We need a wheeled inspection robot for switchgear rooms. Our customers send someone along the cabinets every shift to read meters, check lamps and look for hot joints. The robot should do that round alone: drive to stored points, raise and aim a zoom camera and a thermal camera, and send the pictures by radio. Plan on 100 a year.

The aisles are 1.2 m wide and it has to turn round in one. Floors are hard and flat, but there are sills and cable covers, so keep 50 mm clear underneath. Now and then a trench cover is off, and it must stop short of the hole from full speed, which should be at least 0.6 m/s. People work in there too: it has to slow down for them, and anyone must be able to stop it by hand. The cameras should start no higher than 1.15 m and travel up at least 650 mm, with 10 kg on top, because customers will add sensors. If the power goes, nothing may sink or droop, and a stored aim should come back within half a degree. The air is dusty and can reach 40 °C.

It should run four hours, then charge itself on our 24 V dock, even if it arrives 40 mm off to one side. Keep it under 85 kg. A fitter must get at the fuses and electronics with hand tools without taking the camera lift off. I'd like to build it for 10,000 euros without the cameras, with no more than about 30,000 euros of tooling for the whole robot. How it's made and who makes it is up to you.

## Design

**What the aisle and the floor ask**

Turning round in 1.2 m decides the steering. Steered front wheels on a 420 mm wheelbase, at 35° of lock, turn about a point 420 / tan 35° = 600 mm from the centre line, so the path is wider than the aisle. Two driven wheels with castors would turn on the spot, but castors small enough to swivel under a low floor catch on sills and gaps. I choose four driven 260 mm wheels and steer by running the sides at different speeds.

The price is scrubbing. At 85 kg and a friction of 0.8, with a 476 mm track, each wheel needs 0.8 × 834 N × 210 / (4 × 238) = 147 N, or 19 N m. A 0.45 N m motor behind a 56:1 gearhead at 85% gives 21 N m, and 35 N m at peak current. At 3,000 rpm the robot does 0.73 m/s.

The opposed gearmotors must fit between the frame's walls: 342 − 2 × 166 leaves 10 mm. Most of each wheel's side load in a turn goes into two 6204 bearings, in an aluminium housing on the frame's wall.

**Where the lift stands**

A lift in the middle would balance best, but it would cut the battery bay and the electronics tray in two. I put it at the tail, 5 mm ahead of the rear axle, which leaves one 456 mm tray ahead of it. With the lift out, about 0.34 g would then raise the front wheels (estimate), so the safety relay allows 0.3 m/s unless a sensor sees the column fully in.

Added sensors of 10 kg, at a height of 1.8 m, tighten that. The robot's own 74 kg have their centre about 160 mm ahead of the rear axle and 475 mm up (estimates). The front wheels then rise at (74 × 160 + 10 × 5) / (74 × 475 + 10 × 1,800) = 0.22 g, in a start ahead or a stop astern, and the rear wheels at 0.44 g in a stop ahead. So the wheel drivers ramp every start and ordinary stop at 0.5 m/s², or 0.05 g. The brakes can bite harder, but from 0.3 m/s even a dead stop lifts the centre of mass by no more than 0.3² / (2 × 9.81) m = 5 mm, and tipping over takes 15 mm backward and 58 mm forward. From full speed ahead, with the lift in, it is 27 mm against 85 mm.

**Getting 650 mm of travel from a low start**

With the cameras starting at 1.15 m, a single moving tube gets a fixed tube about 716 mm long. Less 36 mm for nut and foot and 160 mm of overlap, that gives 520 mm: too little. Two moving tubes would do for 650 mm. I want some reserve, 770 mm from a start of 1,044 mm; over a 505 mm fixed tube, the second of two moving tubes would then keep less than 80 mm of overlap. Three give 308 + 231 + 231 = 770 mm, with more than 270 mm left in the two upper joints. They cost a third screw and another set of guides.

The tubes are square 6063 extrusions, 140, 126, 114 and 102 mm across, with thick corners that take the end screws. Acetal pads guide them: solid ones on two faces, and rubber-backed ones opposite that take up the play.

Belts or ropes would need a brake against sinking. Three nested trapezoidal screws, 16 × 4, 26 × 3 and 34 × 3, turn together through sliding keys and raise the head 10 mm a turn. The steepest has a lead angle of 5.2°, against a friction angle of 5.9° at a friction of 0.1. That margin is thin, but the two wider screws are keyed to it and have more in hand, and the worm gearmotor also resists.

Together the threads need about 5.3 N mm per newton lifted. The motor's 3.4 N m thus lifts 640 N, or about 500 N after pad drag. Some 14 kg of tubes and screws, 6.5 kg of head and cameras (both estimates) and 10 kg of added sensors weigh about 300 N. At 200 rpm the full stroke takes 23 s. The cable is a coil inside three telescoping PVC tubes, clear of the screws.

**Holding an aim without power**

A belt drive would let the head droop when the current stops. Both axes therefore use a 0.42 N m stepper, a steel worm and a 50-tooth bronze wheel. The worm's lead angle is 3.3°, so the wheel can't drive it while the friction stays above 0.06. With old grease it still gives 0.42 × 50 × 0.24 = 5 N m; I rate it at 3 N m. The pods weigh about 3.4 kg (estimate) and hang 16 mm under the tilt axis, which asks 0.5 N m at worst. A tolerance ring in each wheel slips at 6 N m when someone knocks the head, and an encoder on the shaft side keeps the true angle.

**People and open trenches**

The lidar and the ultrasonic sensors watch two fields. At 1.5 m the robot ramps down to 0.1 m/s, which takes 0.60 m. At 0.8 m, if it is still faster, the brakes fall in. Rubber edges on both bumpers and a mushroom button on the rear tower also cut the drive torque.

Four floor sensors sit in the tyres' tracks, the front pair 168 mm ahead of the axle. From 0.73 m/s, 0.06 s of delay takes 44 mm and braking at 0.4 g takes 68 mm: 112 mm in all.

**Frame, shell and tooling money**

The frame is a folded tub of 3 mm 5052 sheet with welded end walls. Its sides shut the electronics off from the wheels. A filtered 80 mm fan blows in at the front, and the air rises through the tray and leaves by vents at the rear.

At 100 a year, injection moulds for side panels some 760 mm long would use up the tooling budget. The large shells are 3 mm ABS, thermoformed over one-sided tools and trimmed on a router. Straps, finger recesses and light carriers are printed. Only the pads, 4,800 a year, earn an injection mould. Sheet parts are laser-cut, and housings and shafts are turned or milled from bar. The rims are sand-cast.

**Power, dock and wiring**

A 24 V, 30 Ah lithium iron phosphate pack stands on a floor hatch. Four level copper strips at the tail, each 120 mm long, meet the dock's contacts with up to 50 mm of side error, and a rear camera steers the robot in. Computer, router, drivers, relays, lidar, cameras and slip ring are bought; two small boards of our own tie them together.

**Assembly and service**

The drive units bolt on from outside. The screws are built up bare on the column's bottom plate and timed by hand, then the tubes are lowered over them, narrowest first. The column goes in as one unit, followed by tray, beams, body, tower, deck and head. For service, seven screws free the deck. It lifts off ahead of the column with no lead on it and lays the fuses open. Computer, base board, safety relay and wheel drivers are reached between and under the two deck beams.

**Check against the brief**

- Turning in 1.2 m: not shown. The bumper corners sweep 1,072 mm, or about 1,145 mm if the turning centre shifts 50 mm to the rear, which leaves about 25 mm a side; past 83 mm they sweep over 1,200 mm. The shift must be measured with 10 kg on the lift, and the bumpers shortened if it is too large.
- 50 mm underneath: met, 56 mm under the tips of the battery strap's screws, while the tyres' squash and wear, still to be measured, stay under 6 mm.
- 0.6 m/s: met, 0.73 m/s.
- Stopping at a trench: 112 of 168 mm on paper for straight travel; to be tested, also in turns.
- Slowing for people: missed as yet, and the two fields still have to be tested. The 14 mm rubber edges can't cushion a full-speed hit on something that lidar and sonars both miss, since that stop takes 112 mm, like the one at a trench. So before release the nose needs a safety-rated laser scanner at shin height, wired to the safety relay; the model still lacks it, room for it has yet to be found, and it may take a large share of the 10,000 euros.
- Stop by hand: met from the right and the rear, with one button 653 mm up. From the front it lies 730 mm behind the bumper's face, and from the left it is behind the column, so a second one must be added at the front left.
- Camera start and travel: met, about 1,050 mm and 745 mm between the limit switches.
- 10 kg on top: met by the lift, about 300 N against 500 N, with all 10 kg left for added sensors; the cap box still lacks threads for them. With them on and the lift out, the front wheels rise at 0.22 g and the rear wheels at 0.44 g (estimates). On paper, starts at 0.05 g and the limit of 0.3 m/s keep the robot from tipping over.
- Nothing sinks or droops: holds on paper; to be tested with the first lift screw and both head worms freshly greased. A drive that creeps needs a brake.
- Aim within 0.5°: 0.11° of gear backlash and up to 0.28° from the three guide joints make 0.39°; to be tested. The robot's heading error at a stored point comes on top, so the pan axis must correct for it. The lowest joint is the weak one. Its pads are only 125 mm apart, and about 10 N at the cameras makes the sprung pads give.
- Dust and 40 °C: to be tested, once the tub's heat balance is worked out.
- Four hours: 720 Wh, nine tenths usable, at an estimated 120 W gives 5.4 h; to be tested.
- 24 V dock, 40 mm off: met sideways, 50 mm. Charging stays open: the pack needs 29.2 V and the robot has no charger, so the buyer must say what the dock gives and where its contacts lie.
- 85 kg: the parts add up to about 74 kg (estimate), which is 11 kg under the limit; to be weighed.
- Access for the fitter: met for the fuses, with the lift in place. To be tested for the computer, base board, safety relay and wheel drivers, which lie largely under the deck beams; if tools don't reach them, the beams must be narrower.
- Cost and tooling: not costed. Thermoformed shells, printed small parts, laser-cut sheet and bought drives serve both aims. Quotes are needed before release, also for the four tube dies.
- Round alone, pictures by radio: lidar, computer and Wi-Fi router are drawn; the software has yet to be written, and reception between steel cabinets tested.

design.py (build123d, millimetres) builds the pieces and their assembly, and ends with product, the parts list, where each made piece names the folder of its shop programs. Part 1 of 5:

FILE: design.py
"""Switchgear room inspection robot: a skid-steered base, a four-section lifting column and a pan and tilt camera head.

The nose points to -y and the robot's left side is +x.
"""
import functools
import math
from itertools import pairwise
from typing import NamedTuple

from build123d import *


# ---------------------------------------------------------------- standard sizes and fits
PITCH = {3: 0.5, 4: 0.7, 5: 0.8, 6: 1, 8: 1.25, 12: 1.75}  # ISO 261 coarse threads
CLEARANCE = {3: 3.4, 4: 4.5, 5: 5.5, 6: 6.6, 8: 9, 12: 12.5}
CAP_HEAD = {3: (5.5, 2.5), 4: (7, 3), 5: (8.5, 4), 6: (10, 5)}  # ISO 4762: head, key
BUTTON_HEAD = {3: (5.7, 1.65, 2), 4: (7.6, 2.2, 2.5), 5: (9.5, 2.75, 3), 8: (14, 4.4, 5)}  # ISO 7380: head, height, key
SUNK_HEAD = 2.24  # ISO 10642: head over thread diameter
NUT = {3: (5.5, 2.4), 4: (7, 3.2), 8: (13, 4), 12: (18, 6)}  # across flats, height
CLINCH = {4: (5.4, 7.9, 2), 5: (6.4, 8.7, 2), 6: (8.7, 11, 4)}  # self-clinching nuts: shank, body, height
BEARING = {"6204": (20, 47, 14), "6001": (12, 28, 8), "6804": (20, 32, 7), "6805": (25, 37, 7), "6807": (35, 47, 7), "688": (8, 16, 5)}
WASHER, INSERT = (4.3, 9, 0.8), (3, 4, 4)  # ISO 7089 M4 and heat-set insert M3: bore, outside, height
WIDE_WASHER, M6_WASHER = (4.3, 12, 1.6), (6.4, 12, 1.6)  # DIN 7349 M4 and ISO 7089 M6
GLAND = (12, 1.5, 8, 15, 22, 6.5)  # EN 62444, M12: thread, pitch, its length, across flats, height, bore
SLIDE_FIT = 0.03  # comes off a shaft that a hub slides onto
PILOT_FIT = 0.2  # comes off a spigot in a cut hole
SEAT_GRIP = 0.01  # goes on a bearing's shaft (k6) and comes off its housing (M7)
SEAL_GRIP = 0.2  # a lip seal's rubber case is so much over its bore
GLUE_GAP = 0.06
STRETCH = 0.975  # a rubber ring's free bore, as a share of its seat
EDGE = 0.5  # lead-in chamfers
PLATE, PLATE_BEND = 3, 4  # frame sheet and its inside radius
SHEET, SHEET_BEND = 2, 2  # light sheet and its inside radius

# ---------------------------------------------------------------- wheels and drives; z runs outward from the frame's wall
AXLE_Z, AXLE_Y = 130, 210
TYRE_D, TYRE_FROM, TYRE_TO, TYRE_SHOULDER = 2 * AXLE_Z, 29, 99, 22
RIM_D, RIM_FROM, RIM_TO = 172, 30, 96
RIM_BAND_D, RIM_BAND_TO = 180, 44  # the tyre is pressed against this band
RIM_WALL, RIM_DRAFT, RIM_WEB, RIM_BLEND = 3, 2, (82, 86), 4
HUB_D, HUB_FROM, HUB_PCD = 50, 72, 36
SPOKE_RING_D, SPOKE_RING_W, SPOKE_T, SPOKES, SPOKE_W, SPOKE_HUB_D = 192, 8, 5, 6, 4.5, 62  # the hub is a hexagon
SPOKE_ARCH, SPOKE_RISE = (34, 84), 5  # the spokes arch outward between these radii
AXLE_D, AXLE_HEAD_D, AXLE_FROM, AXLE_COLLAR_D = 20, 32, 2, 26
WHEEL_BEARINGS = (33, 47, 61)  # faces of the two 6204
WHEEL_KEY, WHEEL_KEY_Z = (6, 20, 3.5), 83  # DIN 6885: width, length, depth in the shaft
AXLE_CLIP, HOUSING_CLIP = (19, 1.2, 1.3), (49.5, 1.75, 1.85)  # DIN 471 and 472: groove diameter, ring, groove width
AXLE_SEAL = (35, 7)  # DIN 3760
HOUSING_D, HOUSING_TO, HOUSING_RELIEF_D = 56, 70, 41
HOUSING_FLANGE_D, HOUSING_FLANGE_T, HOUSING_SPIGOT_D, HOUSING_PCD = 118, 8, 82, 102
GEARMOTOR_FLANGE, GEARMOTOR_PCD, GEARMOTOR_PILOT = (62, 80, 8), 70, (50, 3)  # flange: square, over corners, thick
GEARMOTOR_BODY = ((60, 128), (52, 166))  # gearhead with motor, brake with encoder: diameter, end
GEARMOTOR_SHAFT, GEARMOTOR_KEY, GEARMOTOR_GLAND = (14, 30), (5, 20), 146
WHEEL_RATIO, WHEEL_MOTOR_NM, WHEEL_MOTOR_RPM, WHEEL_EFFICIENCY = 56, 0.45, 3000, 0.85
WHEEL_AMPS, WHEEL_PEAK_AMPS = 7.3, 12

# ---------------------------------------------------------------- frame
TUB_X, TUB_FLOOR, TUB_TOP, TUB_FRONT, TUB_REAR = 174, 62, 302, -360, 324
TUB_IN = TUB_X - PLATE
LEDGE, LEDGE_SCREW, LEDGE_FROM = 26, 16, -325  # flanges that carry the body
SEAT_PLAY, FLOAT_HOLE_D = 2, 5.5  # pedestal and tray lie on angles, so far off each wall; an M4 screw has 0.75 of float in tray and beams
FRONT_TOP = 278
TRAY_Z, TRAY_FRONT, TRAY_REAR = 250, -352, 104
TRAY_SEAT, TRAY_SEAT_Y, TRAY_SEAT_SCREWS = (15, 2, 420), -118, (8, (-92, 0, 92))  # angle: legs, wall, length; screws: from the wall, along it
TRAY_SLOT, TRAY_SLOT_X, TRAY_SLOT_YS = (80, 14), 105, (-210, -118)  # the fan's air rises between the warm units
TRAY_PORTS, TRAY_PORT_D, GROMMET_BORE, RISER_Y = ((25, -210), (-25, -210), (9, -335)), 24, 20, 117  # cables rise behind the tray too
BEAM_Z, BEAM_W, BEAM_FLANGE, BEAM_WINDOW = 436, 124, (326, 22), (44, 84, 370)  # flange: length, depth
BEAM_FOOT_FROM, BEAM_FOOT_RELIEF, BEAM_SCREW_YS = -28, 12, (-18, 50)  # a foot leaves room on the tub's flange for a body bracket
BATTERY, BATTERY_Y, STRAP_W, STRAP_FOOT = (300, 170, 155), -80, 80, 24
BATTERY_LEADS, BATTERY_GROMMET = {"pack +": -78, "pack -": -64, "pack charge": -50}, (12, 3)  # x of its flying leads
FOAM, FOAM_FITTED, FOAM_Y = (70, 25, 6), 4, 65  # pads between strap and battery
HATCH, HATCH_OPENING, HATCH_SCREW_XS, HATCH_SCREW_Y = (320, 304), (304, 240), (-135, -45, 45, 135), 132
HATCH_R, KEYHOLE_D, KEYHOLE_L = 10, 11, 9
FAN, FAN_PITCH, FAN_AT, FAN_GUARD_T, FAN_SLOTS, FAN_SLOT = (80, 25), 71.5, (75, 190), 1.5, 7, (8, 11)  # slot: width, pitch
FILTER, FILTER_MAT = (86, 8), (70, 6)  # frame and mat: size, thickness
SPEAKER, SPEAKER_PITCH, SPEAKER_AT = (66, 28), 53, (-75, 190)
FRONT_PORT = (0, 215, TRAY_PORT_D)  # x, z, diameter
VENTS, VENT, VENT_PITCH, VENT_AT = 6, (8, 34), 16, (105, 269)  # on both sides, higher than the tray
BREAKER_AT, KEY_AT, DOCK_CAMERA_AT, PANEL_HOLE = (-115, 195), (115, 195), (0, 258), 22.3  # IEC 60947-5-1 panel hole
PANEL_SWITCH = (22, 29.5, 11, 13)  # thread, collar, its height, length behind
STOP_CONTACTS, MAIN_CONTACTS = (29.5, 38, 34), (48, 54, 55)
CHARGE_BLOCK, CHARGE_Z, CHARGE_SCREW_X = (160, 100, 10), 165, 71
CHARGE_PLATE, CHARGE_PLATE_T, CHARGE_PITCH, CHARGE_PLATE_SCREW_X = (120, 16), 3, 22, 54  # level strips, which the dock's sprung contacts find 50 mm off centre
LUG_RING, LUG_BARREL, LUG_REACH, LUG_PORT_D, LUG_PORT_X, CHARGE_WINDOW = (4.3, 8, 0.8), (5.5, 16), 7.5, 16, 3, (36, 92)
DOCK_CAMERA, REAR_SONAR_AT = (22, 29.5, 8, 18), (150, 150)  # thread, collar, its height, length behind; x, z
DROP_SENSOR, DROP_PITCH, DROP_AHEAD = (12, 16, 2, 25), 1, (168, 142)  # they look at the floor in each tyre's track, so far beyond the front and the rear axle
ARM_W, ARM_EYE_D, ARM_CRANK, ARM_SCREW_XS = 20, 26, (-30, -70, -42), (-86, -116)  # from the sensor: the crank's two x, and its offset
LEAD_PORT, LEAD_PORT_YS, LEAD_PORT_Z = (12, 8, 1.2), (-340, 305), 102  # hole, grommet's bore and lip


class Unit(NamedTuple):
    """A bought electrical unit on the tray. Its terminals stand in a row toward +x, and each takes one lead."""
    x: float
    y: float
    width: float
    length: float
    height: float
    terminals: tuple
    sides: tuple = (1,)


UNITS = {
    "Computer": Unit(-80, -285, 150, 110, 52, ("router", "dock camera", "lidar", "speaker", "supply", "base board")),
    "Router": Unit(-110, -165, 90, 50, 26, ("antenna 1", "antenna 2", "computer", "zoom", "thermal", "supply")),
    "Converter": Unit(110, -165, 74, 50, 30, ("computer", "router", "supply")),
    "Contactor": Unit(28, -86, 50, 50, 56, ("in", "coil", "out"), (1, -1)),
    "Fuse block": Unit(4, -158, 132, 50, 30, ("button", "hold", "return", "supply", "right driver", "from contactors", "safety relay", "lift driver", "to contactors", "left driver", "key", "converter", "base board")),
    "Safety relay": Unit(0, -18, 116, 45, 50, ("right driver", "stop", "contactor 2", "inner field", "rear edge", "supply", "front edge", "lift driver", "contactor 1", "base board", "key", "inputs", "left driver")),
    "Safety input module": Unit(100, 84, 100, 20, 24, ("relay", "stow", "outer field", "sonar zones", "bus", "drop 2", "drop 4", "drop 1", "drop 3")),
    "Lift driver": Unit(0, 58, 70, 70, 26, ("bus out", "home", "supply", "safety", "top", "motor", "bus in")),
    "Wheel driver": Unit(108, -20, 97, 150, 31, ("bus in", "safety", "supply", "front motor", "rear motor", "bus out"), (1, -1)),
    "Battery connector": Unit(-110, 84, 100, 20, 24, (*BATTERY_LEADS, "switch", "charge +", "charge -", "return")),
}
WARM_UNITS = ("Computer", "Wheel driver", "Lift driver", "Converter", "Router")
UNIT_EAR, UNIT_FOOT, RIB_PITCH, SOCKET, SOCKET_H = 9, 2, 12, (8, 14), 8
BOARD_T = 1.6
BASE_BOARD, BASE_BOARD_HOLES, BASE_BOARD_AT, BASE_BOARD_LIFT = (130, 110), (120, 100), (92, -282), 8
BASE_PLUGS = {"supply": (44, 46), "column": (23, 46), "network": (18, 38), "relay": (2, 46), "drives": (-14, 46), "dock": (-29, 46), "button": (-43, 46), "computer": (-54, 20),
              "light": (44, -46), "fan": (30, -46), "sonar 1": (12, -46), "sonar 2": (-6, -46), "sonar 3": (-24, -46), "sonar 4": (-42, -46), "sonar 5": (-54, 5), "sonar 6": (-54, -10),
              "hold": (12, -32), "zones": (-17, -30)}
PLUG_H, STUD_L = 7, 6

# ---------------------------------------------------------------- bumpers
RAIL_H, RAIL_T, RAIL_KNEE, RAIL_BEND, RAIL_SWEEP, RAIL_WING = 25, 10, 228, 150, 26, 77
EDGE_T = 14  # rubber safety edge
CARRIER_W, CARRIER_LEG, CARRIER_SCREW_DROP, BUMPER_PORT_D = 330, 29, 17, 6
CARRIER_SCREW_XS, RAIL_SCREW_X, DRIVER_HOLE_D = (-130, -80, -30, 30, 80, 130), 150, 8
FRONT_REACH, FRONT_BUMPER_Z, REAR_REACH, REAR_BUMPER_Z = 84, 126, 126, 92  # from the bulkhead; top of the rail

# ---------------------------------------------------------------- body shell
SKIN = 3  # wall of the formed panels
HULL_X, SILL_Z, BELT_Z = 208, 72, 394  # silver body: half width, lower and upper edge
SEAM_X = 176  # the body is formed in panels, which are bonded here
BOND, SEAM_GAP = 0.18, 1.5  # line of adhesive; gap between trimmed edges, which takes up their tolerance
NOSE_Y, CHIN_R = -407, 36  # nose at the sill, and its corner
BAR_Y, BAR_R, BAR_Z, BAR_TOP = -395, 70, 304, 346  # light bar
BAR_TIP = (-290, 324, 333)  # its end on the side: y, lower and upper edge
TAIL_Y, TAIL_R, TAIL_Z = 358, 34, 292
ARCH_R = 147  # wheel openings
FLARE = ((160, 186), (256, 180), (280, 160), 60, 10)  # front wing: root, crown and lip (x, radius), crown and lip radius
FLARE_BLEND = 28
FENDER = ((190, 168), (252, 164), (272, 157), 50, 8)  # rear fender, likewise
FENDER_BLEND = 2
FENDER_FLANGE = ((170, SILL_Z), (170, 185), (133, 281), (112, 291), (80, 318))  # behind the side panel
BELT, BELT_BENDS = ((-262, 335), (-205, 372), (-150, BELT_Z)), (40, 150, 200)  # the belt line sweeps up from the light bar
REAR_ARCH, REAR_ARCH_BENDS = ((39, 135), (71, 313), (250, 313), (282, TAIL_Z)), (300, 115, 70)
RECESS_L, RECESS_H, RECESS_R, RECESS_DEEP = 100, 32, 9, 26  # side recesses, centred between the axles
RECESS_FLANGE, LAP, LAP_T = 8, 12, 2.5  # every seam is bonded over a flange or strap: its reach to each side, and thickness
RECESS_PLAY = 0.4  # between a recess and its notch in the panel, all round
TAIL_STRAP_TURN = 21  # round the tail's corner
NOTCH_L, NOTCH_Z = RECESS_L + 2 * RECESS_FLANGE + 2, BELT_Z + 0.5  # clears the recesses in the deck's skirt
GAPE_Z, GAPE_R = 148, 22  # opening for the front bumper
GRILLE_D, GRILLE_PITCH, GRILLE_RISE, GRILLE_Z, GRILLE_ROWS = 5, 15, 11, 194, (17, 20, 21, 22, 23, 22, 23, 22)
SONAR_D, SONAR_FACE_D, SONAR_L, SONAR_Z, SONAR_X, WING_SONAR_X = 22, 27, 16, 168, 94, 232
SONAR_BED = 0.4  # sealant under a sensor's rim
BLOCK_W, BLOCK_L, SIDE_BLOCKS, END_BLOCK_X, NOSE_BLOCK_H = 36, 29, (-78, 90), 110, 16  # bonded inside the body
BODY_ANGLE, BODY_ANGLE_T, BODY_HOLE_D = 30, 3, 6  # the body floats 1 each way on its screws, under wide washers
BODY_UPRIGHT = 25  # the angle's short leg, which ends 5 under the deck's edge
FITTING, FITTING_AT, FITTING_SCREWS = (65, 22, 66, 4), (312, 331), ((-12, -14), (-12, 14), (5, 0))  # width, depth, height, wall; y, z
LIGHT_WALL, LIGHT_LAP, LIGHT_LUG = 8.5, (10, 5), (20, 5, 100)  # behind the bar; lap on nose and bar; lug under the deck: width, reach, x
LIGHT_PLAY, LIGHT_POST = 0.5, 14  # between the lamp's lap and the body; post for its screw
LED_STRIP, LED_Z, LED_END = (8, 2), 318, -295

DECK_FOOT, DECK_Z, DECK_SCRAP = TUB_TOP + BODY_ANGLE + 0.1, 459, 6
DECK_ROWS = ((DECK_FOOT - DECK_SCRAP, 204, -391, 66), (360, 202.5, -382, 70), (BELT_Z, 200.5, -368, 75), (420, 198, -354, 79),
             (434, 195.5, -344, 81), (441, 192.5, -338, 81), (445, 186, -334, 80), (448, 166, -330, 76), (454, 125, -320, 64),
             (DECK_Z, 72, -306, 50))  # z, half width, front, corner radius
TOWER_Z, TOWER_EDGE, TOWER_BLEND = 614, 9, 5
TOWER_SLOT, TOWER_SLOT_AT = (74, 25, 6), (184, 215, 595)  # air slot in each side: length, diameter and width of the saw's cut; its middle
TOWER_ROWS = ((DECK_FOOT - DECK_SCRAP, 205, 104, 354.5, 24, 32), (BELT_Z, 202, 108, 351, 24, 34), (TOWER_Z, 175, 119, 311, 24, 52))  # z, half width, front, rear, corner radii
DECK_SEAM, DECK_SEAM_GAP, DECK_LIP = 94, 1, (290, 72, 105, 6)  # deck and tower part here
DECK_SCREW_Y, DECK_SCREW_OUT = 81, (132, 453.2, 7.5)  # along the seam; the outer two: x, z, slope of the crown
PLINTH, PLINTH_H, PLINTH_DRAFT = (90, -312, -148, 60, 24), 2, 35  # raised round the lidar: half width, front, rear, corner radii
TOWER_ANGLE, TOWER_SCREW = 25, 18  # brackets from the column to the tower's top
WELL_X, WELL_Y, WELL, WELL_DRAFT, WELL_SCREW_Y = 132, -28, (48, 104, 18), 12, 30  # recesses in the deck: width, length, corner
WELL_Z = BEAM_Z + SKIN
HANDLE = (24, 88, 24)  # orange handle: width, length, height
LIDAR_Y, LIDAR_FOOT, LIDAR_D, LIDAR_H, LIDAR_BAND, LIDAR_POSTS, LIDAR_PCD = -250, (114, 5), 98, 76, (12, 56), 8, 106
LIDAR_BRIM, LIDAR_BOSS = (101, 8), (40, 1.5)
STOP_AT, BUTTON = (-120, 262), (16, 18, 5, 14)  # stop button on the tower's top beside the column, power button in the right recess
ANTENNA_X, ANTENNA_YS, ANTENNA_Z = -228, (128, 195), 400
ANTENNA = ((22, 8), (15, 124), (25, 152), (20, 284), (23, 292))  # foot, stem, ferrule, radome, cap: diameter, top
ANTENNA_BRACKET, ANTENNA_SCREW_Z, COAX_Z, COAX_PORT_D = (105, 34, 52), 364, 325, 6  # length, shelf, leg

# ---------------------------------------------------------------- lifting column
COLUMN_Y = 205
PEDESTAL_Z, PEDESTAL_T, PEDESTAL_W, PEDESTAL_WINDOW = 247, 12, 150, (70, 110, 114)
PEDESTAL_SEAT, PEDESTAL_SEAT_SCREWS, PEDESTAL_HOLE_D = (30, 5, 150), (16, (-63, 63)), 8  # angle: legs, wall, length; screws: from the wall, along it


class Tube(NamedTuple):
    across: float
    bevel: float
    length: float
    wall: float
    corner: float  # thickness behind the bevel, which takes the screws
    screw: int
    lines: int  # on each face
    pads: float = 0  # from the middle of a face


TUBES = (Tube(140, 8, 505, 3.5, 9.7, 5, 2), Tube(126, 10, 556, 2.5, 8.2, 4, 6, 35), Tube(114, 12, 538, 2.5, 8.2, 4, 2, 32), Tube(102, 14, 537, 2.5, 10, 4, 2, 21))
LINE_W, LINE_DEEP, LINE_FROM_BEVEL = 2.4, 0.5, 11  # lengthwise lines
MOUTH_T, MOUTH_PLAY, MOUTH_SCREW_IN = 10, 0.8, 4.6
COLLAR, COLLAR_T, COLLAR_PLAY, DECK_PLAY = 156, 6, 0.5, 2
TUBE_GAP, PAD, PAD_LOW, PAD_LEAD_IN = 3.5, (18, 34), 19, 1
PAD_PEG_D, PAD_PEG_PITCH, PAD_PEG_L, PAD_PEG_GRIP = 6, 23, 2.4, 0.1  # a solid pad's hollow pegs are pressed in, a spring pad's slide
PAD_SPRING, PAD_SQUEEZE, PAD_TRAVEL = (10, 3), 0.6, 0.3  # a rubber disc presses each spring pad with 50 N
PAD_POCKET = (14.5, 9.6)  # its flanks grip the disc, which holds the pad on during assembly, and its ends take the bulge
FOOT_T, NUT_L, NUT_FLANGE_T, NUT_SCREW_ANGLE = 12, 24, 6, 20
SPINDLE_AT, COIL_AT = (20, 20), (-17, -17)
CONDUITS, CONDUIT_WALL, CONDUIT_SEAT = ((46, 380), (49, 596), (52, 530)), 1, 4  # they telescope round the coiled cable, 44 mm overlap at least: outside, length


class Spindle(NamedTuple):
    """One stage of the telescopic lead screw, with ISO 2904 threads."""
    d: float
    lead: float
    length: float
    bearing: str
    nut_d: float
    nut_pcd: float


SPINDLES = (Spindle(16, 4, 362, "6001", 30, 48), Spindle(26, 3, 283, "6805", 38, 56), Spindle(34, 3, 263, "6807", 46, 56))
SPINDLE_PLAY, THREAD_CLEAR, THREAD_RELIEF = 0.25, 0.25, 1.5  # between nested spindles; at the thread's root, in spindle and nut; the run-out, in leads
THREAD_PLAY = 0.2  # comes off a spindle's pitch and root diameters, for ISO 2903 7H/7e
KEYWAY, KEYWAY_FROM = (5, 2.5), 25  # along the two inner spindles: width, depth
SLIDE_KEY, SLIDE_KEY_R, SLIDE_KEY_PEG, PEG_GRIP = (4.9, 2.2, 15), 1, (4, 4), 0.02  # blade: width, height, length; peg: diameter, length
SPINDLE_END, SPINDLE_END_KEY, SPINDLE_END_KEY_Z = (11, 28), (4, 18, 2.5), -17  # in the motor: diameter, length; DIN 6885: width, length, depth in the shaft
SPINDLE_LIP, SNAP_RING = 4, (0.4, 1.5, 1.2)  # under its bearing; ring: depth of its groove, height, thickness
LIFT_TURNS, LIFT_TURNS_OUT = 77, 44
LIFT_GEARBOX, LIFT_MOTOR, LIFT_MOTOR_OFFSET, LIFT_PILOT_H = (76, 50), (54, 165), 20, 2
LIFT_PCD, LIFT_EARS, LIFT_EAR = 96, (90, 190, 350), (14, 6)  # the motor's three ears: angles; width, thickness
LIFT_RPM, LIFT_NEWTONS = 200, 500  # at the head, with greased threads (friction 0.1), after 120 N of drag on the pads
HOME_SENSOR_AT, HOME_SENSOR_GAP, HOME_SENSOR_THREAD = (-40, 34), 1, (8, 1)  # it switches 3 mm before the stop
STOW_SENSOR_AT = (-44, -44)  # it tells the safety relay that the column is in, from 5 mm before the stop
TOP_SENSOR_EARLY, TOP_SENSOR_GAP = 7, 1.5  # the lower stage's foot passes its axis so far before the stop, and then leaves its face clear
CAP_PLATE, CAP_PLATE_T, CAP_BOX, CAP_BOX_H, CAP_WALL, CAP_POCKET_R, CAP_SCREW = 150, 10, 148, 30, 4, 30, 67
CAP_PORT_D, CAP_WINDOW_D, CAP_WINDOW_AT = 72, 32, 21

# ---------------------------------------------------------------- head
BASE, BASE_T, BASE_SCREW, NECK_D, NECK_H, NECK_WELL_D, NECK_LIP = 128, 8, 54, 126, 21, 72, (80, 4)
NECK_GAP, NECK_GROOVE, NECK_HOLLOW = 6, (112, 3), (84, 116, 22)  # groove for the seal, and a hollow from below
NECK_SEAL = (92, 97)  # V-ring 80: body, lip
HEAD_L, HEAD_IN, HEAD_WALL, HEAD_H = 106, 59.5, 6, 116  # inside the hood: length, half width between the cheeks, wall, height
TILT_H = 87  # tilt axis over the head's floor
HEAD_SCREW_X = 44
HOOD_LIP, COVER_SCREWS = 18, (16, 86)  # the service cover under the hood's short leg; its screws over the floor
BOSS_D, BOSS_H, TILT_SEAL = 38, 5, (26, 4)  # bearing bosses
SHAFT_D, SHAFT_BORE, SHAFT_COLLAR_D, SHAFT_FLAT, SHAFT_PORT_D = 20, 12, 23, (0.8, 8), 9  # hollow pan post and tilt shaft; flat: depth, length
POST_FLANGE, POST_PCD, POST_PILOT = (50, 6), 38, 4
PAN_HUB_D, PAN_HUB_FLANGE, PAN_HUB_PCD, PAN_HUB_LOW = 42, (62, 5), 52, -25
MODULE, TEETH, WORM_D, BACKLASH, PRESSURE_ANGLE = 0.8, 50, 14, 0.02, 20  # both worm sets; worm and wheel each have this backlash, 0.11 degrees in all
WORM_H, WHEEL_FACE, WHEEL_HUB_D = 22, 7, 30  # over the floor or cheek
THROAT_W = 4.4  # over this width the wheel's teeth wrap the worm
TOLERANCE_RING, WHEEL_BORE = (22, 10), 20.1  # outside, width; the bore passes over a bearing's seat
ENCODER_RING, READER, READER_GAP = (38, 6), (12, 22, 12), 0.3  # the gap is set on a feeler gauge
MOTOR_FACE, MOTOR_PLATE_T = 21, 4  # the stepper's face from the mesh
WORM_HUB, WORM_THREAD, WORM_COLLAR_D = (11.5, 5), (15, 31), 10  # from the stepper's face
BRACKET_SPINE, BRACKET_SPINE_H, BRACKET_POST = 7, 10, (14, 21)  # the spine's side toward the wheel, from the worm's axis
BRACKET_FOOT_T, BRACKET_FOOT_TO, BRACKET_SCREW_OUT, BRACKET_SCREWS, BRACKET_HOLE_D = 3.5, 3.5, 15.5, (-14, -1), 5.5  # the bracket shifts in these holes, which sets the mesh
MOTOR_PLATE, BRACKET_POST_W, BRACKET_POST_H, BRACKET_R = 42, 21, 39, 3.2
MOTOR_PORT_D, MOTOR_PLATE_NOTCH = 23, (13.5, 28)  # the stepper floats into line with the worm; the notch clears the wheel
WORM_EFFICIENCY = 0.24  # with old grease (friction 0.17)
KEEPER_BORE, KEEPER_SCREWS, WORM_WASHER = 13, (6, 34), (4.3, 10, 1)  # screws over the floor or cheek
STEPPER, STEPPER_PITCH, STEPPER_PILOT, STEPPER_SHAFT, STEPPER_NM = (42.3, 38, 4.5), 31, (22, 2), (5, 24, 4.5, 15), 0.42  # NEMA 17
HEAD_BOARD, HEAD_BOARD_HOLES, HEAD_BOARD_Y, HEAD_BOARD_LIFT = (98, 70), (88, 58), -21, 50
HEAD_PLUGS = {"supply": (0, -18.5), "pan motor": (-30, 8), "tilt motor": (39, -22), "pan reader": (39, -38), "tilt reader": (-38, -4), "zoom": (-40, -20), "thermal": (-40, -36)}
HEAD_BOARD_PORT = (30, -4, 10)  # x, y, diameter
SLIP_RING_D, SLIP_RING_L, SLIP_RING_PITCH = 16, 28, 26
SLIP_RING_STUB, POST_RELIEF = (8, 6), (15, 16)  # the rotor's stub and the room round it: diameter, depth in the post
COUPLING = (7.8, 12.3, 25)  # silicone tube from stub to post: bore, outside, length
POD, POD_R, POD_WALL, POD_L, POD_END, POD_GAP, POD_DROP, POD_ROUND = 100, 8, 3, 190, 12, 2.5, 16, 6
POD_SPIGOT, POD_POCKET, POD_POCKET_R, POD_FACE_T, POD_VENT = 12, 74, 10, 5, (10, 13)  # vent: hole, head
POD_MARK, POD_EARTH_AT = (44, 65, 1.5, 0.4), (-20, 14)  # level mark beside the cheek: from, to, width, depth; the screen's screw, from the vent
POD_KEYING = 10  # the lower screws stand off centre, so that a camera goes in one way only
POD_HUB, POD_HUB_FLANGE, POD_HUB_PCD, POD_HUB_PILOT_D = (34, 17), (50, 6), 42, 25
WINDOW, APERTURE_D = (50, 3), 44
SLED_W, SLED_L, SLED_Z, SLED_SCREW, CAMERA_SCREWS = 56, 76, -28, (20, -42), (25, 60)

# ---------------------------------------------------------------- sizes that follow
FLOOR_TOP = TUB_FLOOR + PLATE
TRACK_X = TUB_X + (TYRE_FROM + TYRE_TO) / 2
BATTERY_LEAD_Z = BATTERY[2] - 30
STRAP_H = BATTERY[2] + FOAM_FITTED + SHEET
FEET = [PEDESTAL_Z]
for stage in SPINDLES:
    FEET.append(FEET[-1] + NUT_L + FOOT_T + stage.lead * LIFT_TURNS_OUT)
CAP_Z = FEET[-1] + TUBES[-1].length
BASE_Z = CAP_Z + CAP_PLATE_T + CAP_BOX_H
HEAD_RISE = BASE_T + NECK_H + NECK_GAP + HEAD_WALL
HEAD_Z = BASE_Z + HEAD_RISE  # top of the head's floor
HEAD_OUT = HEAD_IN + HEAD_WALL
POD_Y = HEAD_OUT + POD_GAP + POD / 2
POD_TUBE_L = POD_L - 2 * POD_END
LEAD_ANGLE = math.degrees(math.asin(MODULE / WORM_D))
WHEEL_PITCH_D = MODULE * TEETH / math.cos(math.radians(LEAD_ANGLE))
WORM_LEAD = math.pi * WHEEL_PITCH_D / TEETH
WORM_X = -(WHEEL_PITCH_D + WORM_D) / 2
WHEEL_FROM, WHEEL_TEETH_FROM, WHEEL_TO = BOSS_H + ENCODER_RING[1], WORM_H - WHEEL_FACE / 2, WORM_H + WHEEL_FACE / 2
POST_TOP = WHEEL_TO + 2
POD_HUB_SCREW_Z = (POD_HUB_FLANGE[1] + POD_HUB[1]) / 2
TILT_SHAFT_END = HEAD_OUT + POD_GAP + POD_WALL + POD_HUB[1]
WORM_JOURNAL = (MOTOR_FACE + BRACKET_POST[1] - BEARING["688"][2], MOTOR_FACE + BRACKET_POST[1])
WORM_SCREW_Z = (STEPPER_SHAFT[1] - STEPPER_SHAFT[3] + WORM_THREAD[0]) / 2 - 0.5

UP, DOWN, LEFT, RIGHT, FORE, AFT = (0, 0, 1), (0, 0, -1), (1, 0, 0), (-1, 0, 0), (0, -1, 0), (0, 1, 0)
STANDING = (Align.CENTER, Align.CENTER, Align.MIN)
HANGING = (Align.CENTER, Align.CENTER, Align.MAX)
SIDES = (1, -1)


# ================================================================ features that many pieces share
class Holes(NamedTuple):
    """Holes of one kind. Each place lies on the face where the tool enters, with its z pointing out of the work."""
    kind: str  # plain, clear, sunk, clinch, tapped (through) or blind (tapped)
    size: float
    depth: float
    places: list
    fine: float = 0  # pitch, if it isn't the coarse one

    @property
    def pitch(self):
        return self.fine or PITCH[self.size]

    @property
    def d(self):
        return CLEARANCE[self.size] if self.kind in ("clear", "sunk") else CLINCH[self.size][0] if self.kind == "clinch" else self.size


def facing(way, points):
    return [Plane(point, z_dir=way).location for point in points]


def both_sides(points):
    """Places on a left wall that look out to the left, and their twins on the right."""
    return [place for side in SIDES for place in facing((side, 0, 0), [(side * x, y, z) for x, y, z in points])]


def flipped(places):
    return [place * Rot(180, 0, 0) for place in places]


def on_circle(diameter, count, z, start=45):
    angles = [math.radians(start + 360 * k / count) for k in range(count)]
    return [(diameter / 2 * math.cos(a), diameter / 2 * math.sin(a), z) for a in angles]


def on_corners(x, y, z):
    return [(x, y, z), (-x, y, z), (-x, -y, z), (x, -y, z)]


def drill(*groups):
    """Cuts the holes in the part that is being built. Under a blind thread the core drill goes three pitches on."""
    for holes in groups:
        with Locations(*holes.places):
            Cylinder(holes.d / 2, holes.depth, align=HANGING, mode=Mode.SUBTRACT)
            if holes.kind == "sunk":
                head = SUNK_HEAD * holes.size / 2
                Cone(0, head, head, align=HANGING, mode=Mode.SUBTRACT)
            if holes.kind == "blind":
                core, deep = (holes.size - holes.pitch) / 2, holes.depth + 3 * holes.pitch
                Cylinder(core, deep, align=HANGING, mode=Mode.SUBTRACT)
                with Locations((0, 0, -deep)):
                    Cone(0, core, 0.6 * core, align=HANGING, mode=Mode.SUBTRACT)


def lead_in(place, d):
    """Chamfers the mouth of a seat."""
    with Locations(place):
        Cone(d / 2 - 1, d / 2 + EDGE, 1 + EDGE, align=HANGING, mode=Mode.SUBTRACT)


def threads(*groups):
    return [{"male": False, "d": h.size, "pitch": h.pitch, "from": list(p.position), "to": list((p * Pos(0, 0, -h.depth)).position)}
            for h in groups if h.kind in ("tapped", "blind") for p in h.places]


def lands(start, *steps, bore=False, edge=EDGE):
    """A turned contour as (diameter, z), from steps of (diameter, end); free corners are chamfered."""
    points, way = [], -1 if bore else 1
    for k, (d, end) in enumerate(steps):
        first, last = (not 0 <= j < len(steps) or way * (d - steps[j][0]) > 2.5 * edge for j in (k - 1, k + 1))
        points += [(d - 2 * way * edge, start), (d, start + edge)] if first and d and edge else [(d, start)]
        points += [(d, end - edge), (d - 2 * way * edge, end)] if last and d and edge else [(d, end)]
        start = end
    return points


def turned(outside, inside=None):
    """Half section between two contours, to be revolved about z."""
    inside = inside or [(0, outside[0][1]), (0, outside[-1][1])]
    with BuildSketch(Plane.XZ) as section:
        Polygon(*[(d / 2, z) for d, z in outside + inside[::-1]], align=None)
    return section.sketch


def folded(plane, t, r, *corners):
    """Section of a bent strip, t thick with an inside radius r, from the corners of its middle line."""
    points = [Vector(corner) for corner in corners]
    normals = [(b - a).normalized().rotate(Axis.Z, 90) for a, b in pairwise(points)]
    mitres = [normals[0], *((m + n) / (1 + m.dot(n)) for m, n in pairwise(normals)), normals[-1]]
    turns = [math.copysign(1, m.cross(n).Z) for m, n in pairwise(normals)]
    with BuildSketch(plane) as section:
        with BuildLine():
            for side in SIDES:
                FilletPolyline(*[p + m * (side * t / 2) for p, m in zip(points, mitres)], radius=[r + t * (turn != side) for turn in turns])
            for k in (0, -1):
                Line(*[points[k] + mitres[k] * (side * t / 2) for side in SIDES])
        make_face()
    return section.sketch


def across_y(y):
    """A sketch plane at y whose axes are the product's x and z; its normal points forward."""
    return Plane.XZ.offset(-y)


# ================================================================ standard parts
def hex_socket(z, key, depth):
    with BuildSketch(Plane.XY.offset(z)) as socket:
        RegularPolygon(key / 2, 6, major_radius=False)
    extrude(socket.sketch, -depth, mode=Mode.SUBTRACT)


def make_screw(name):
    """ISO4762, ISO7380, ISO10642 or ISO4026, named as in "ISO4762 M4x10"."""
    standard, size = name.split(" M")
    d, length = map(int, size.split("x"))
    shank = [(0.8 * d, -length), (d, 0.1 * d - length)]
    if standard == "ISO4762":
        (head, key), top = CAP_HEAD[d], d
        contour = [(d, 0), (head, 0), (head, 0.9 * d), (0.9 * head, d)]
    elif standard == "ISO7380":
        head, top, key = BUTTON_HEAD[d]
        contour = [(d, 0), (head, 0), (head, 0.15 * top), (0.85 * head, 0.55 * top), (0.5 * head, top)]
    elif standard == "ISO10642":
        top, key, contour = 0, BUTTON_HEAD[d][2], [(d, -(SUNK_HEAD - 1) * d / 2), (SUNK_HEAD * d, 0)]
    else:
        top, key, contour = 0, d / 2, [(d, 0)]
    with BuildPart() as screw:
        revolve(turned(shank + contour), Axis.Z)
        hex_socket(top, key, 0.4 * d)
    return screw.part


def make_nut(d):
    with BuildPart() as nut:
        with BuildSketch():
            RegularPolygon(NUT[d][0] / 2, 6, major_radius=False)
            Circle(d / 2, mode=Mode.SUBTRACT)
        extrude(amount=NUT[d][1])
    return nut.part


def make_clinch_nut(d):
    shank, body, height = CLINCH[d]
    with BuildPart() as nut:
        revolve(turned(lands(-0.9, (shank, 0), (body, height), edge=0), [(d, -0.9), (d, height)]), Axis.Z)
    return nut.part


def make_insert():
    bore, outside, length = INSERT
    with BuildPart() as insert:
        Cylinder(outside / 2, length, align=HANGING)
        Hole(bore / 2)
    return insert.part


def make_standoff(height):
    """Hexagon spacer with an M3 stud below and an M3 thread above."""
    with BuildPart() as spacer:
        with BuildSketch():
            RegularPolygon(5.5 / 2, 6, major_radius=False)
        extrude(amount=height)
        Cylinder(1.5, STUD_L, align=HANGING)
        with Locations((0, 0, height)):
            Cylinder(1.5, min(height - 1, 9), align=HANGING, mode=Mode.SUBTRACT)
    return spacer.part


def make_gland():
    d, _, length, flats, height, bore = GLAND
    with BuildPart() as gland:
        revolve(turned([(d, -length), (d, 5.5), (16.7, 5.5), (16.7, 16.5), (d, height)]), Axis.Z)
        with BuildSketch():
            RegularPolygon(flats / 2, 6, major_radius=False)
        extrude(amount=3.5)
        Hole(bore / 2)
    return gland.part


def make_ring(bore, outside, width):
    with BuildPart() as ring:
        revolve(turned(lands(0, (outside, width), edge=0.3), lands(0, (bore, width), bore=True, edge=0.3)), Axis.Z)
    return ring.part


def make_lip_seal(bore, outside, width):
    return make_ring(bore, outside + SEAL_GRIP, width)


def make_bearing(name):
    """Inner ring, and outer ring with balls and seals."""
    bore, outside, width = BEARING[name]
    split_d = bore + 0.32 * (outside - bore)
    return make_ring(bore, split_d, width), make_ring(split_d + 0.1, outside, width)


@functools.cache
def make_fastener(name):
    """A screw, nut, self-clinching nut or spacer by its name."""
    kind, size = name.split()[0], name.split(" M")[1]
    if kind == "CLINCH":
        return make_clinch_nut(int(size))
    if kind == "spacer":
        return make_standoff(int(size.split(",")[0].split()[2]))
    return make_nut(int(size.split("x")[0])) if kind in ("ISO4032", "ISO4035") else make_screw(name)


def make_circlip(groove_d, other_d, t):
    with BuildPart() as clip:
        with BuildSketch():
            Circle(max(groove_d, other_d) / 2)
            Circle(min(groove_d, other_d) / 2, mode=Mode.SUBTRACT)
            Rectangle(groove_d, groove_d / 6, align=(Align.MIN, Align.CENTER), mode=Mode.SUBTRACT)
        extrude(amount=t)
    return clip.part


# ================================================================ wheel drives behind the wheels
HOUSING_OUTSIDE = lands(-PLATE, (HOUSING_SPIGOT_D - PILOT_FIT, 0), (HOUSING_FLANGE_D, HOUSING_FLANGE_T), (HOUSING_D, HOUSING_TO))
HOUSING_INSIDE = lands(-PLATE, (GEARMOTOR_PILOT[0], 1), (BEARING["6204"][1] - SEAT_GRIP, WHEEL_BEARINGS[-1]), (HOUSING_RELIEF_D, HOUSING_TO - AXLE_SEAL[1]), (AXLE_SEAL[0], HOUSING_TO), bore=True)
HOUSING_HOLES = (Holes("clear", 6, HOUSING_FLANGE_T, facing(UP, on_circle(HOUSING_PCD, 4, HOUSING_FLANGE_T))),
                 Holes("tapped", 5, HOUSING_FLANGE_T + PLATE, facing(DOWN, on_circle(GEARMOTOR_PCD, 4, -PLATE))))


def make_bearing_housing():
    groove_d, _, groove_w = HOUSING_CLIP
    with BuildPart() as housing:
        revolve(turned(HOUSING_OUTSIDE, HOUSING_INSIDE), Axis.Z)
        with Locations((0, 0, WHEEL_BEARINGS[0])):
            Cylinder(groove_d / 2, groove_w, align=HANGING, mode=Mode.SUBTRACT)
        drill(*HOUSING_HOLES)
    return housing.part


AXLE_OUTSIDE = lands(AXLE_FROM, (AXLE_HEAD_D, WHEEL_BEARINGS[0] - 2), (AXLE_COLLAR_D, WHEEL_BEARINGS[0]), (AXLE_D + SEAT_GRIP, HOUSING_TO + 1), (AXLE_D - SLIDE_FIT, RIM_TO))
AXLE_SOCKET = lands(AXLE_FROM, (GEARMOTOR_SHAFT[0], GEARMOTOR_SHAFT[1] - PLATE + 1), (0, RIM_TO), bore=True, edge=0)
AXLE_SLOT_END = GEARMOTOR_SHAFT[1] - PLATE - 1
AXLE_THREAD = Holes("blind", 8, 16, facing(UP, [(0, 0, RIM_TO)]))


def make_axle():
    """The head takes the gearmotor's shaft, whose key drives through the slot; the wheel is keyed on the other end."""
    key_w, key_l, key_deep = WHEEL_KEY
    groove_d, _, groove_w = AXLE_CLIP
    with BuildPart() as axle:
        revolve(turned(AXLE_OUTSIDE, AXLE_SOCKET), Axis.Z)
        with BuildSketch(Plane.XY.offset(WHEEL_BEARINGS[-1])):
            Circle(AXLE_D)
            Circle(groove_d / 2, mode=Mode.SUBTRACT)
        extrude(amount=groove_w, mode=Mode.SUBTRACT)
        with BuildSketch(Plane.YZ.offset(AXLE_D / 2 - key_deep)):
            with Locations((0, WHEEL_KEY_Z)):
                SlotOverall(key_l, key_w, rotation=90)
        extrude(amount=key_w, mode=Mode.SUBTRACT)
        with BuildSketch(Plane.YZ):
            SlotOverall(2 * AXLE_SLOT_END, GEARMOTOR_KEY[0], rotation=90)
        extrude(amount=AXLE_HEAD_D, mode=Mode.SUBTRACT)
        drill(AXLE_THREAD)
    return axle.part


def make_feather_key(shaft_d, key_w, key_l, key_deep):
    with BuildPart() as key:
        with BuildSketch(Plane.YZ.offset(shaft_d / 2 - key_deep)):
            SlotOverall(key_l, key_w, rotation=90)
        extrude(amount=key_w)
    return key.part


GEARMOTOR_HOLES = Holes("clear", 5, GEARMOTOR_FLANGE[2], facing(DOWN, on_circle(GEARMOTOR_PCD, 4, -GEARMOTOR_FLANGE[2])))


def make_gearmotor_case():
    square, over_corners, thick = GEARMOTOR_FLANGE
    with BuildPart() as case:
        with BuildSketch():
            Rectangle(square, square)
            Circle(over_corners / 2, mode=Mode.INTERSECT)
        extrude(amount=-thick)
        for d, end in GEARMOTOR_BODY:
            Cylinder(d / 2, end, align=HANGING)
        Cylinder((GEARMOTOR_PILOT[0] - SLIDE_FIT) / 2, GEARMOTOR_PILOT[1], align=STANDING)
        with Locations(Plane.YZ.shift_origin((0, 0, -GEARMOTOR_GLAND))):
            Cylinder(7, square / 2 + 2, align=STANDING)  # cable gland
        Cylinder(GEARMOTOR_SHAFT[0] / 2 + 0.02, 60, mode=Mode.SUBTRACT)
        drill(GEARMOTOR_HOLES)
    return case.part


def make_gearmotor_shaft():
    (d, length), (key_w, key_l) = GEARMOTOR_SHAFT, GEARMOTOR_KEY
    with BuildPart() as shaft:
        revolve(turned(lands(-29.9, (d - SLIDE_FIT, length))), Axis.Z)
        with BuildSketch(Plane.YZ):
            with Locations((0, length - 2 - key_l / 2)):
                SlotOverall(key_l, key_w - SLIDE_FIT, rotation=90)
        extrude(amount=d / 2 + 2)
    return shaft.part


RIM_OUTSIDE = lands(RIM_FROM, (RIM_BAND_D, RIM_BAND_TO), (RIM_D, RIM_TO), edge=1)
RIM_KEYWAY_TO = AXLE_D / 2 + 2.8
RIM_HOLES = Holes("blind", 4, 10, facing(UP, on_circle(HUB_PCD, 3, RIM_TO, start=60)))


def rim_hollows(stock=0):
    """The cast hollows on both sides of the web, in section; stock carries them on past the faces."""
    slope, bore, hub = math.tan(math.radians(RIM_DRAFT)), RIM_D / 2 - RIM_WALL - 2, HUB_D / 2
    inner, outer = RIM_WEB[0] - RIM_FROM + stock, RIM_TO - RIM_WEB[1] + stock
    with BuildSketch(Plane.XZ) as hollows:
        Polygon((0, RIM_FROM - stock), (bore + inner * slope, RIM_FROM - stock), (bore, RIM_WEB[0]), (hub, RIM_WEB[0]), (hub - 1, HUB_FROM), (0, HUB_FROM), align=None)
        Polygon((hub, RIM_WEB[1]), (bore, RIM_WEB[1]), (bore + outer * slope, RIM_TO + stock), (hub - outer * slope, RIM_TO + stock), align=None)
        fillet([v for v in hollows.vertices() if min(abs(v.Y - z) for z in RIM_WEB) < 0.01], RIM_BLEND)
    return hollows.sketch


def make_rim():
    with BuildPart() as rim:
        revolve(turned(RIM_OUTSIDE, [(AXLE_D, RIM_FROM), (AXLE_D, RIM_TO - EDGE), (AXLE_D + 2 * EDGE, RIM_TO)]), Axis.Z)
        revolve(rim_hollows(), Axis.Z, mode=Mode.SUBTRACT)
        Box(RIM_KEYWAY_TO, WHEEL_KEY[0], RIM_TO, align=(Align.MIN, Align.CENTER, Align.MIN), mode=Mode.SUBTRACT)
        drill(RIM_HOLES)
    return rim.part


def make_tyre():
    bead, bore, band = SPOKE_RING_D / 2 + 1, STRETCH * RIM_D / 2, STRETCH * RIM_BAND_D / 2
    with BuildPart() as tyre:
        with BuildSketch(Plane.XZ) as section:
            Polygon((band, RIM_FROM), (bead, RIM_FROM), (bead + 4, TYRE_FROM), (TYRE_D / 2, TYRE_FROM), (TYRE_D / 2, TYRE_TO), (bead + 4, TYRE_TO), (bead, RIM_TO),
                    (bore, RIM_TO), (bore, RIM_BAND_TO), (band, RIM_BAND_TO), align=None)
            fillet(section.vertices().group_by(Axis.X)[-1], TYRE_SHOULDER)
        revolve(axis=Axis.Z)
    return tyre.part


SPOKE_HOLES = (Holes("clear", 8, SPOKE_T, facing(UP, [(0, 0, SPOKE_T)])), Holes("clear", 4, SPOKE_T, facing(UP, on_circle(HUB_PCD, 3, SPOKE_T, start=60))))

def make_spoke_ring():
    """Holds the tyre on the rim, and the rim on the axle."""
    inner, outer = SPOKE_ARCH
    with BuildPart() as ring:
        with BuildSketch() as windows:
            Circle(SPOKE_RING_D / 2 - SPOKE_RING_W)
            RegularPolygon(SPOKE_HUB_D / 2, SPOKES, mode=Mode.SUBTRACT)
            with PolarLocations(0, SPOKES):
                Rectangle(SPOKE_RING_D, SPOKE_W, align=(Align.MIN, Align.CENTER), mode=Mode.SUBTRACT)
            fillet(windows.vertices(), 3)
        with BuildSketch(Plane.XZ) as arch:
            with BuildLine():
                ThreePointArc((inner, SPOKE_T), ((inner + outer) / 2, SPOKE_T + SPOKE_RISE), (outer, SPOKE_T))
                Line((outer, SPOKE_T), (inner, SPOKE_T))
            make_face()
        Cylinder(SPOKE_RING_D / 2, SPOKE_T, align=STANDING)
        revolve(arch.sketch, Axis.Z)
        extrude(windows.sketch, 2 * SPOKE_T + SPOKE_RISE, mode=Mode.SUBTRACT)
        drill(*SPOKE_HOLES)
    return ring.part


# ================================================================ frame and electrics
DRIVES = [Plane((side * TUB_X, y, AXLE_Z), x_dir=UP, z_dir=(side, 0, 0)).location for y in (-AXLE_Y, AXLE_Y) for side in SIDES]
BEAM_YS = (LIDAR_Y, WELL_Y)
STRAP_POINTS = on_corners(STRAP_W / 2 - 15, BATTERY[1] / 2 + STRAP_FOOT - 9, 0)
HALF_TURNS = [Rot(0, 0, 0), Rot(0, 0, 180)]
DROP_POINTS = [(side * TRACK_X, way * (AXLE_Y + ahead), TUB_FLOOR - PLATE) for way, ahead in zip((-1, 1), DROP_AHEAD) for side in SIDES]
ARMS = [Pos(x, y, z + PLATE / 2) * Rot(180 * (y < 0), 180 * (x < 0), 0) for x, y, z in DROP_POINTS]
ARM_HOLES = (Holes("clear", 4, PLATE, facing(UP, [(x, ARM_CRANK[2], PLATE / 2) for x in ARM_SCREW_XS])), Holes("clear", DROP_SENSOR[0], PLATE, facing(UP, [(0, 0, PLATE / 2)])))
ARM_SCREW_POINTS = [tuple((arm * place).position)[:2] for arm in ARMS for place in ARM_HOLES[0].places]
BEAM_SCREW_POINTS = [(side * (TUB_X + LEDGE_SCREW), y) for side in SIDES for y in BEAM_SCREW_YS]
TUB_HOLES = {
    "drives": Holes("plain", HOUSING_SPIGOT_D, PLATE, DRIVES),
    "housings": Holes("clinch", 6, PLATE, [drive * place for drive in DRIVES for place in facing(DOWN, on_circle(HOUSING_PCD, 4, -PLATE))]),
    "beams": Holes("clinch", 4, PLATE, facing(DOWN, [(x, beam + y, TUB_TOP - PLATE) for beam in BEAM_YS for x, y in BEAM_SCREW_POINTS])),
    "hatch": Holes("clinch", 5, PLATE, facing(UP, [(x, BATTERY_Y + side * HATCH_SCREW_Y, FLOOR_TOP) for side in SIDES for x in HATCH_SCREW_XS])),
    "body": Holes("clinch", 4, PLATE, facing(DOWN, [(side * (TUB_X + LEDGE_SCREW), y, TUB_TOP - PLATE) for side in SIDES for y in SIDE_BLOCKS])),
    "arms": Holes("clinch", 4, PLATE, facing(UP, [(x, y, FLOOR_TOP) for x, y in ARM_SCREW_POINTS])),
    "leads": Holes("plain", LEAD_PORT[0], PLATE, [place for y in LEAD_PORT_YS for place in both_sides([(TUB_X, y, LEAD_PORT_Z)])]),
}


def make_tub():
    """Its walls shut the electrics off from the wheels."""
    wall, top, floor = TUB_X - PLATE / 2, TUB_TOP - PLATE / 2, TUB_FLOOR + PLATE / 2
    half = [(TUB_X + LEDGE, top), (wall, top), (wall, floor)]
    with BuildPart() as tub:
        extrude(folded(across_y(TUB_REAR), PLATE, PLATE_BEND, *half, *[(-x, z) for x, z in half[::-1]]), TUB_REAR - TUB_FRONT, dir=FORE)
        with BuildSketch(Plane.YZ):
            with Locations((LEDGE_FROM, FRONT_TOP)):
                Rectangle(100, 100, align=(Align.MAX, Align.MIN))  # clears the nose's corners
        extrude(amount=HULL_X, both=True, mode=Mode.SUBTRACT)
        with BuildSketch(Plane.XY.offset(TUB_FLOOR)):
            with Locations((0, BATTERY_Y)):
                RectangleRounded(*HATCH_OPENING, HATCH_R)
        extrude(amount=PLATE, mode=Mode.SUBTRACT)
        drill(*TUB_HOLES.values())
    return tub.part


def seat_holes(size, angle, screws):
    reach, ys = screws
    return Holes("clinch", size, angle[1], facing(UP, [(reach, y, angle[1]) for y in ys]))


def on_both_walls(y, z):
    """Places for two seats, with their bearing faces at z."""
    return [Pos(0, y, z) * turn * Pos(TUB_IN, 0, 0) * Rot(0, 180, 0) for turn in HALF_TURNS]


TRAY_SEAT_HOLES, PEDESTAL_SEAT_HOLES = seat_holes(4, TRAY_SEAT, TRAY_SEAT_SCREWS), seat_holes(6, PEDESTAL_SEAT, PEDESTAL_SEAT_SCREWS)
TRAY_SEATS, PEDESTAL_SEATS = on_both_walls(TRAY_SEAT_Y, TRAY_Z - PLATE), on_both_walls(COLUMN_Y, PEDESTAL_Z - PEDESTAL_T)


def make_seat(angle, holes):
    """An angle that is welded along the tub's wall, on a jig that holds each pair level."""
    legs, wall, length = angle
    with BuildPart() as seat:
        with BuildSketch(across_y(0)):
            Rectangle(legs, wall, align=(Align.MIN, Align.MIN))
            Rectangle(wall, legs, align=(Align.MIN, Align.MIN))
        extrude(amount=length / 2, both=True)
        drill(holes)
    return seat.part


def make_sensor_arm():
    """From under the tub's floor round the tyre, about its drop sensor and its middle plane; it is turned over for the other side."""
    near, far, back = ARM_CRANK
    end = (ARM_SCREW_XS[-1], back)
    with BuildPart() as arm:
        with BuildSketch():
            add(folded(Plane.XY, ARM_W, ARM_W / 2, (0, 0), (near, 0), (far, back), end))
            Circle(ARM_EYE_D / 2)
            with Locations(end):
                Circle(ARM_W / 2)
        extrude(amount=PLATE / 2, both=True)
        drill(*ARM_HOLES)
    return arm.part


def bulkhead(y, way, top, bumper_z):
    """An end wall of the tub with its ledge; way is -1 at the front and 1 at the rear."""
    with BuildPart() as wall:
        middle = y - way * PLATE / 2
        extrude(folded(Plane.YZ, PLATE, PLATE_BEND, (middle, FLOOR_TOP), (middle, top - PLATE / 2), (y + way * LEDGE, top - PLATE / 2)), TUB_IN, both=True)
        chamfer(wall.edges().filter_by(Axis.Y).group_by(Axis.Z)[0], PLATE_BEND)
        chamfer(wall.edges().filter_by(Axis.Z).group_by(Axis.Y)[0 if way < 0 else -1], LEDGE / 2)
        drill(*bulkhead_holes(y, way, top, bumper_z))
    return wall.part


def bulkhead_holes(y, way, top, bumper_z):
    inside, z = y - way * PLATE, bumper_z - CARRIER_SCREW_DROP
    return (Holes("clinch", 4, PLATE, facing(DOWN, [(side * END_BLOCK_X, y + way * LEDGE_SCREW, top - PLATE) for side in SIDES])),
            Holes("clinch", 5, PLATE, facing((0, -way, 0), [(x, inside, z) for x in CARRIER_SCREW_XS])),
            Holes("plain", BUMPER_PORT_D, PLATE, facing((0, -way, 0), [(0, inside, z)])))


FRONT_WALL, REAR_WALL = (TUB_FRONT, -1, FRONT_TOP, FRONT_BUMPER_Z), (TUB_REAR, 1, TUB_TOP, REAR_BUMPER_Z)
FAN_PLACE, SPEAKER_PLACE = facing(AFT, [(x, TUB_FRONT + PLATE, z) for x, z in (FAN_AT, SPEAKER_AT)])
FAN_HOLES = Holes("clear", 4, FAN[1], facing(UP, on_corners(FAN_PITCH / 2, FAN_PITCH / 2, FAN[1])[::2]))
SPEAKER_HOLES = Holes("clear", 3, UNIT_FOOT, facing(UP, on_corners(SPEAKER_PITCH / 2, SPEAKER_PITCH / 2, UNIT_FOOT)[::2]))
FAN_NUTS = Holes("clinch", 4, PLATE, flipped([FAN_PLACE * place * Pos(0, 0, -FAN[1] - PLATE) for place in FAN_HOLES.places]))
SPEAKER_THREADS = Holes("tapped", 3, PLATE, [SPEAKER_PLACE * place * Pos(0, 0, -UNIT_FOOT) for place in SPEAKER_HOLES.places])


def make_front_bulkhead():
    with BuildPart() as wall:
        add(bulkhead(*FRONT_WALL))
        with BuildSketch(across_y(TUB_FRONT)):
            for at, d in ((SPEAKER_AT, SPEAKER[0] - 8), (FRONT_PORT[:2], FRONT_PORT[2])):
                with Locations(at):
                    Circle(d / 2)
            for x in (FAN_SLOT[1] * (k - (FAN_SLOTS - 1) / 2) for k in range(FAN_SLOTS)):
                with Locations((FAN_AT[0] + x, FAN_AT[1])):
                    SlotOverall(round(2 * math.sqrt((FAN[0] / 2 - 2) ** 2 - x ** 2)), FAN_SLOT[0], rotation=90)
        extrude(amount=-PLATE, mode=Mode.SUBTRACT)
        drill(FAN_NUTS, SPEAKER_THREADS)
    return wall.part


CHARGE_PLACE = Plane((0, TUB_REAR, CHARGE_Z), x_dir=LEFT, z_dir=AFT).location
CHARGE_ROWS = [CHARGE_PITCH * (k - 1.5) for k in range(4)]
CHARGE_BLOCK_HOLES = (Holes("clear", 4, CHARGE_BLOCK[2], facing(UP, [(side * CHARGE_SCREW_X, 0, CHARGE_BLOCK[2]) for side in SIDES])),
                      Holes("tapped", 3, CHARGE_BLOCK[2], facing(UP, [(side * CHARGE_PLATE_SCREW_X, y, CHARGE_BLOCK[2]) for y in CHARGE_ROWS for side in SIDES])),
                      Holes("plain", LUG_PORT_D, CHARGE_BLOCK[2], facing(UP, [(LUG_PORT_X, y, CHARGE_BLOCK[2]) for y in CHARGE_ROWS])))
CHARGE_NUTS = Holes("clinch", 4, PLATE, facing(FORE, [(side * CHARGE_SCREW_X, TUB_REAR - PLATE, CHARGE_Z) for side in SIDES]))
CHARGE_PLATE_HOLES = (Holes("sunk", 4, CHARGE_PLATE_T, facing(UP, [(0, 0, CHARGE_PLATE_T)])),
                      Holes("sunk", 3, CHARGE_PLATE_T, facing(UP, [(side * CHARGE_PLATE_SCREW_X, 0, CHARGE_PLATE_T) for side in SIDES])))
PANEL_HOLES = Holes("plain", PANEL_HOLE, PLATE, facing(AFT, [(x, TUB_REAR, z) for x, z in (BREAKER_AT, KEY_AT, DOCK_CAMERA_AT)]))
REAR_SONARS = Holes("plain", SONAR_D, PLATE, facing(AFT, [(side * REAR_SONAR_AT[0], TUB_REAR, REAR_SONAR_AT[1]) for side in SIDES]))


def make_rear_bulkhead():
    with BuildPart() as wall:
        add(bulkhead(*REAR_WALL))
        with BuildSketch(across_y(TUB_REAR)):
            with Locations(*[(side * VENT_AT[0], VENT_AT[1]) for side in SIDES]), GridLocations(VENT_PITCH, 0, VENTS, 1):
                SlotOverall(VENT[1], VENT[0], rotation=90)
            with Locations((0, CHARGE_Z)):
                RectangleRounded(*CHARGE_WINDOW, 8)  # the charge plates' lugs stand clear of the metal
        extrude(amount=PLATE, mode=Mode.SUBTRACT)
        drill(CHARGE_NUTS, PANEL_HOLES, REAR_SONARS)
    return wall.part


def make_charge_block():
    """Solid laminate. Each lead's lug is clamped on its plate's back, in a port, so that no plastic lies in the contact."""
    with BuildPart() as block:
        Box(*CHARGE_BLOCK, align=STANDING)
        drill(*CHARGE_BLOCK_HOLES)
    return block.part


def make_charge_plate():
    with BuildPart() as plate:
        with BuildSketch():
            RectangleRounded(*CHARGE_PLATE, 3)
        extrude(amount=CHARGE_PLATE_T)
        drill(*CHARGE_PLATE_HOLES)
    return plate.part


def make_ring_lug():
    (bore, outside, thick), (barrel_d, barrel_l) = LUG_RING, LUG_BARREL
    with BuildPart() as lug:
        with BuildSketch():
            Circle(outside / 2)
            Rectangle(LUG_REACH, barrel_d - 1, align=(Align.MIN, Align.CENTER))
            Circle(bore / 2, mode=Mode.SUBTRACT)
        extrude(amount=thick)
        with Locations((LUG_REACH, 0, 0)):
            Cylinder(barrel_d / 2, barrel_l, align=STANDING)
    return lug.part


def unit_places(name):
    unit = UNITS[name]
    return [Pos(side * unit.x, unit.y, TRAY_Z) for side in unit.sides]


def unit_holes(name):
    unit = UNITS[name]
    return Holes("clear", 3, UNIT_FOOT, facing(UP, on_corners(unit.width / 2 - 8, (unit.length + UNIT_EAR) / 2, UNIT_FOOT)[::2]))


def terminal_points(name):
    unit, count = UNITS[name], len(UNITS[name].terminals)
    return {terminal: ((unit.width - 4) / count * (k - (count - 1) / 2), 0, unit.height + SOCKET_H) for k, terminal in enumerate(unit.terminals)}
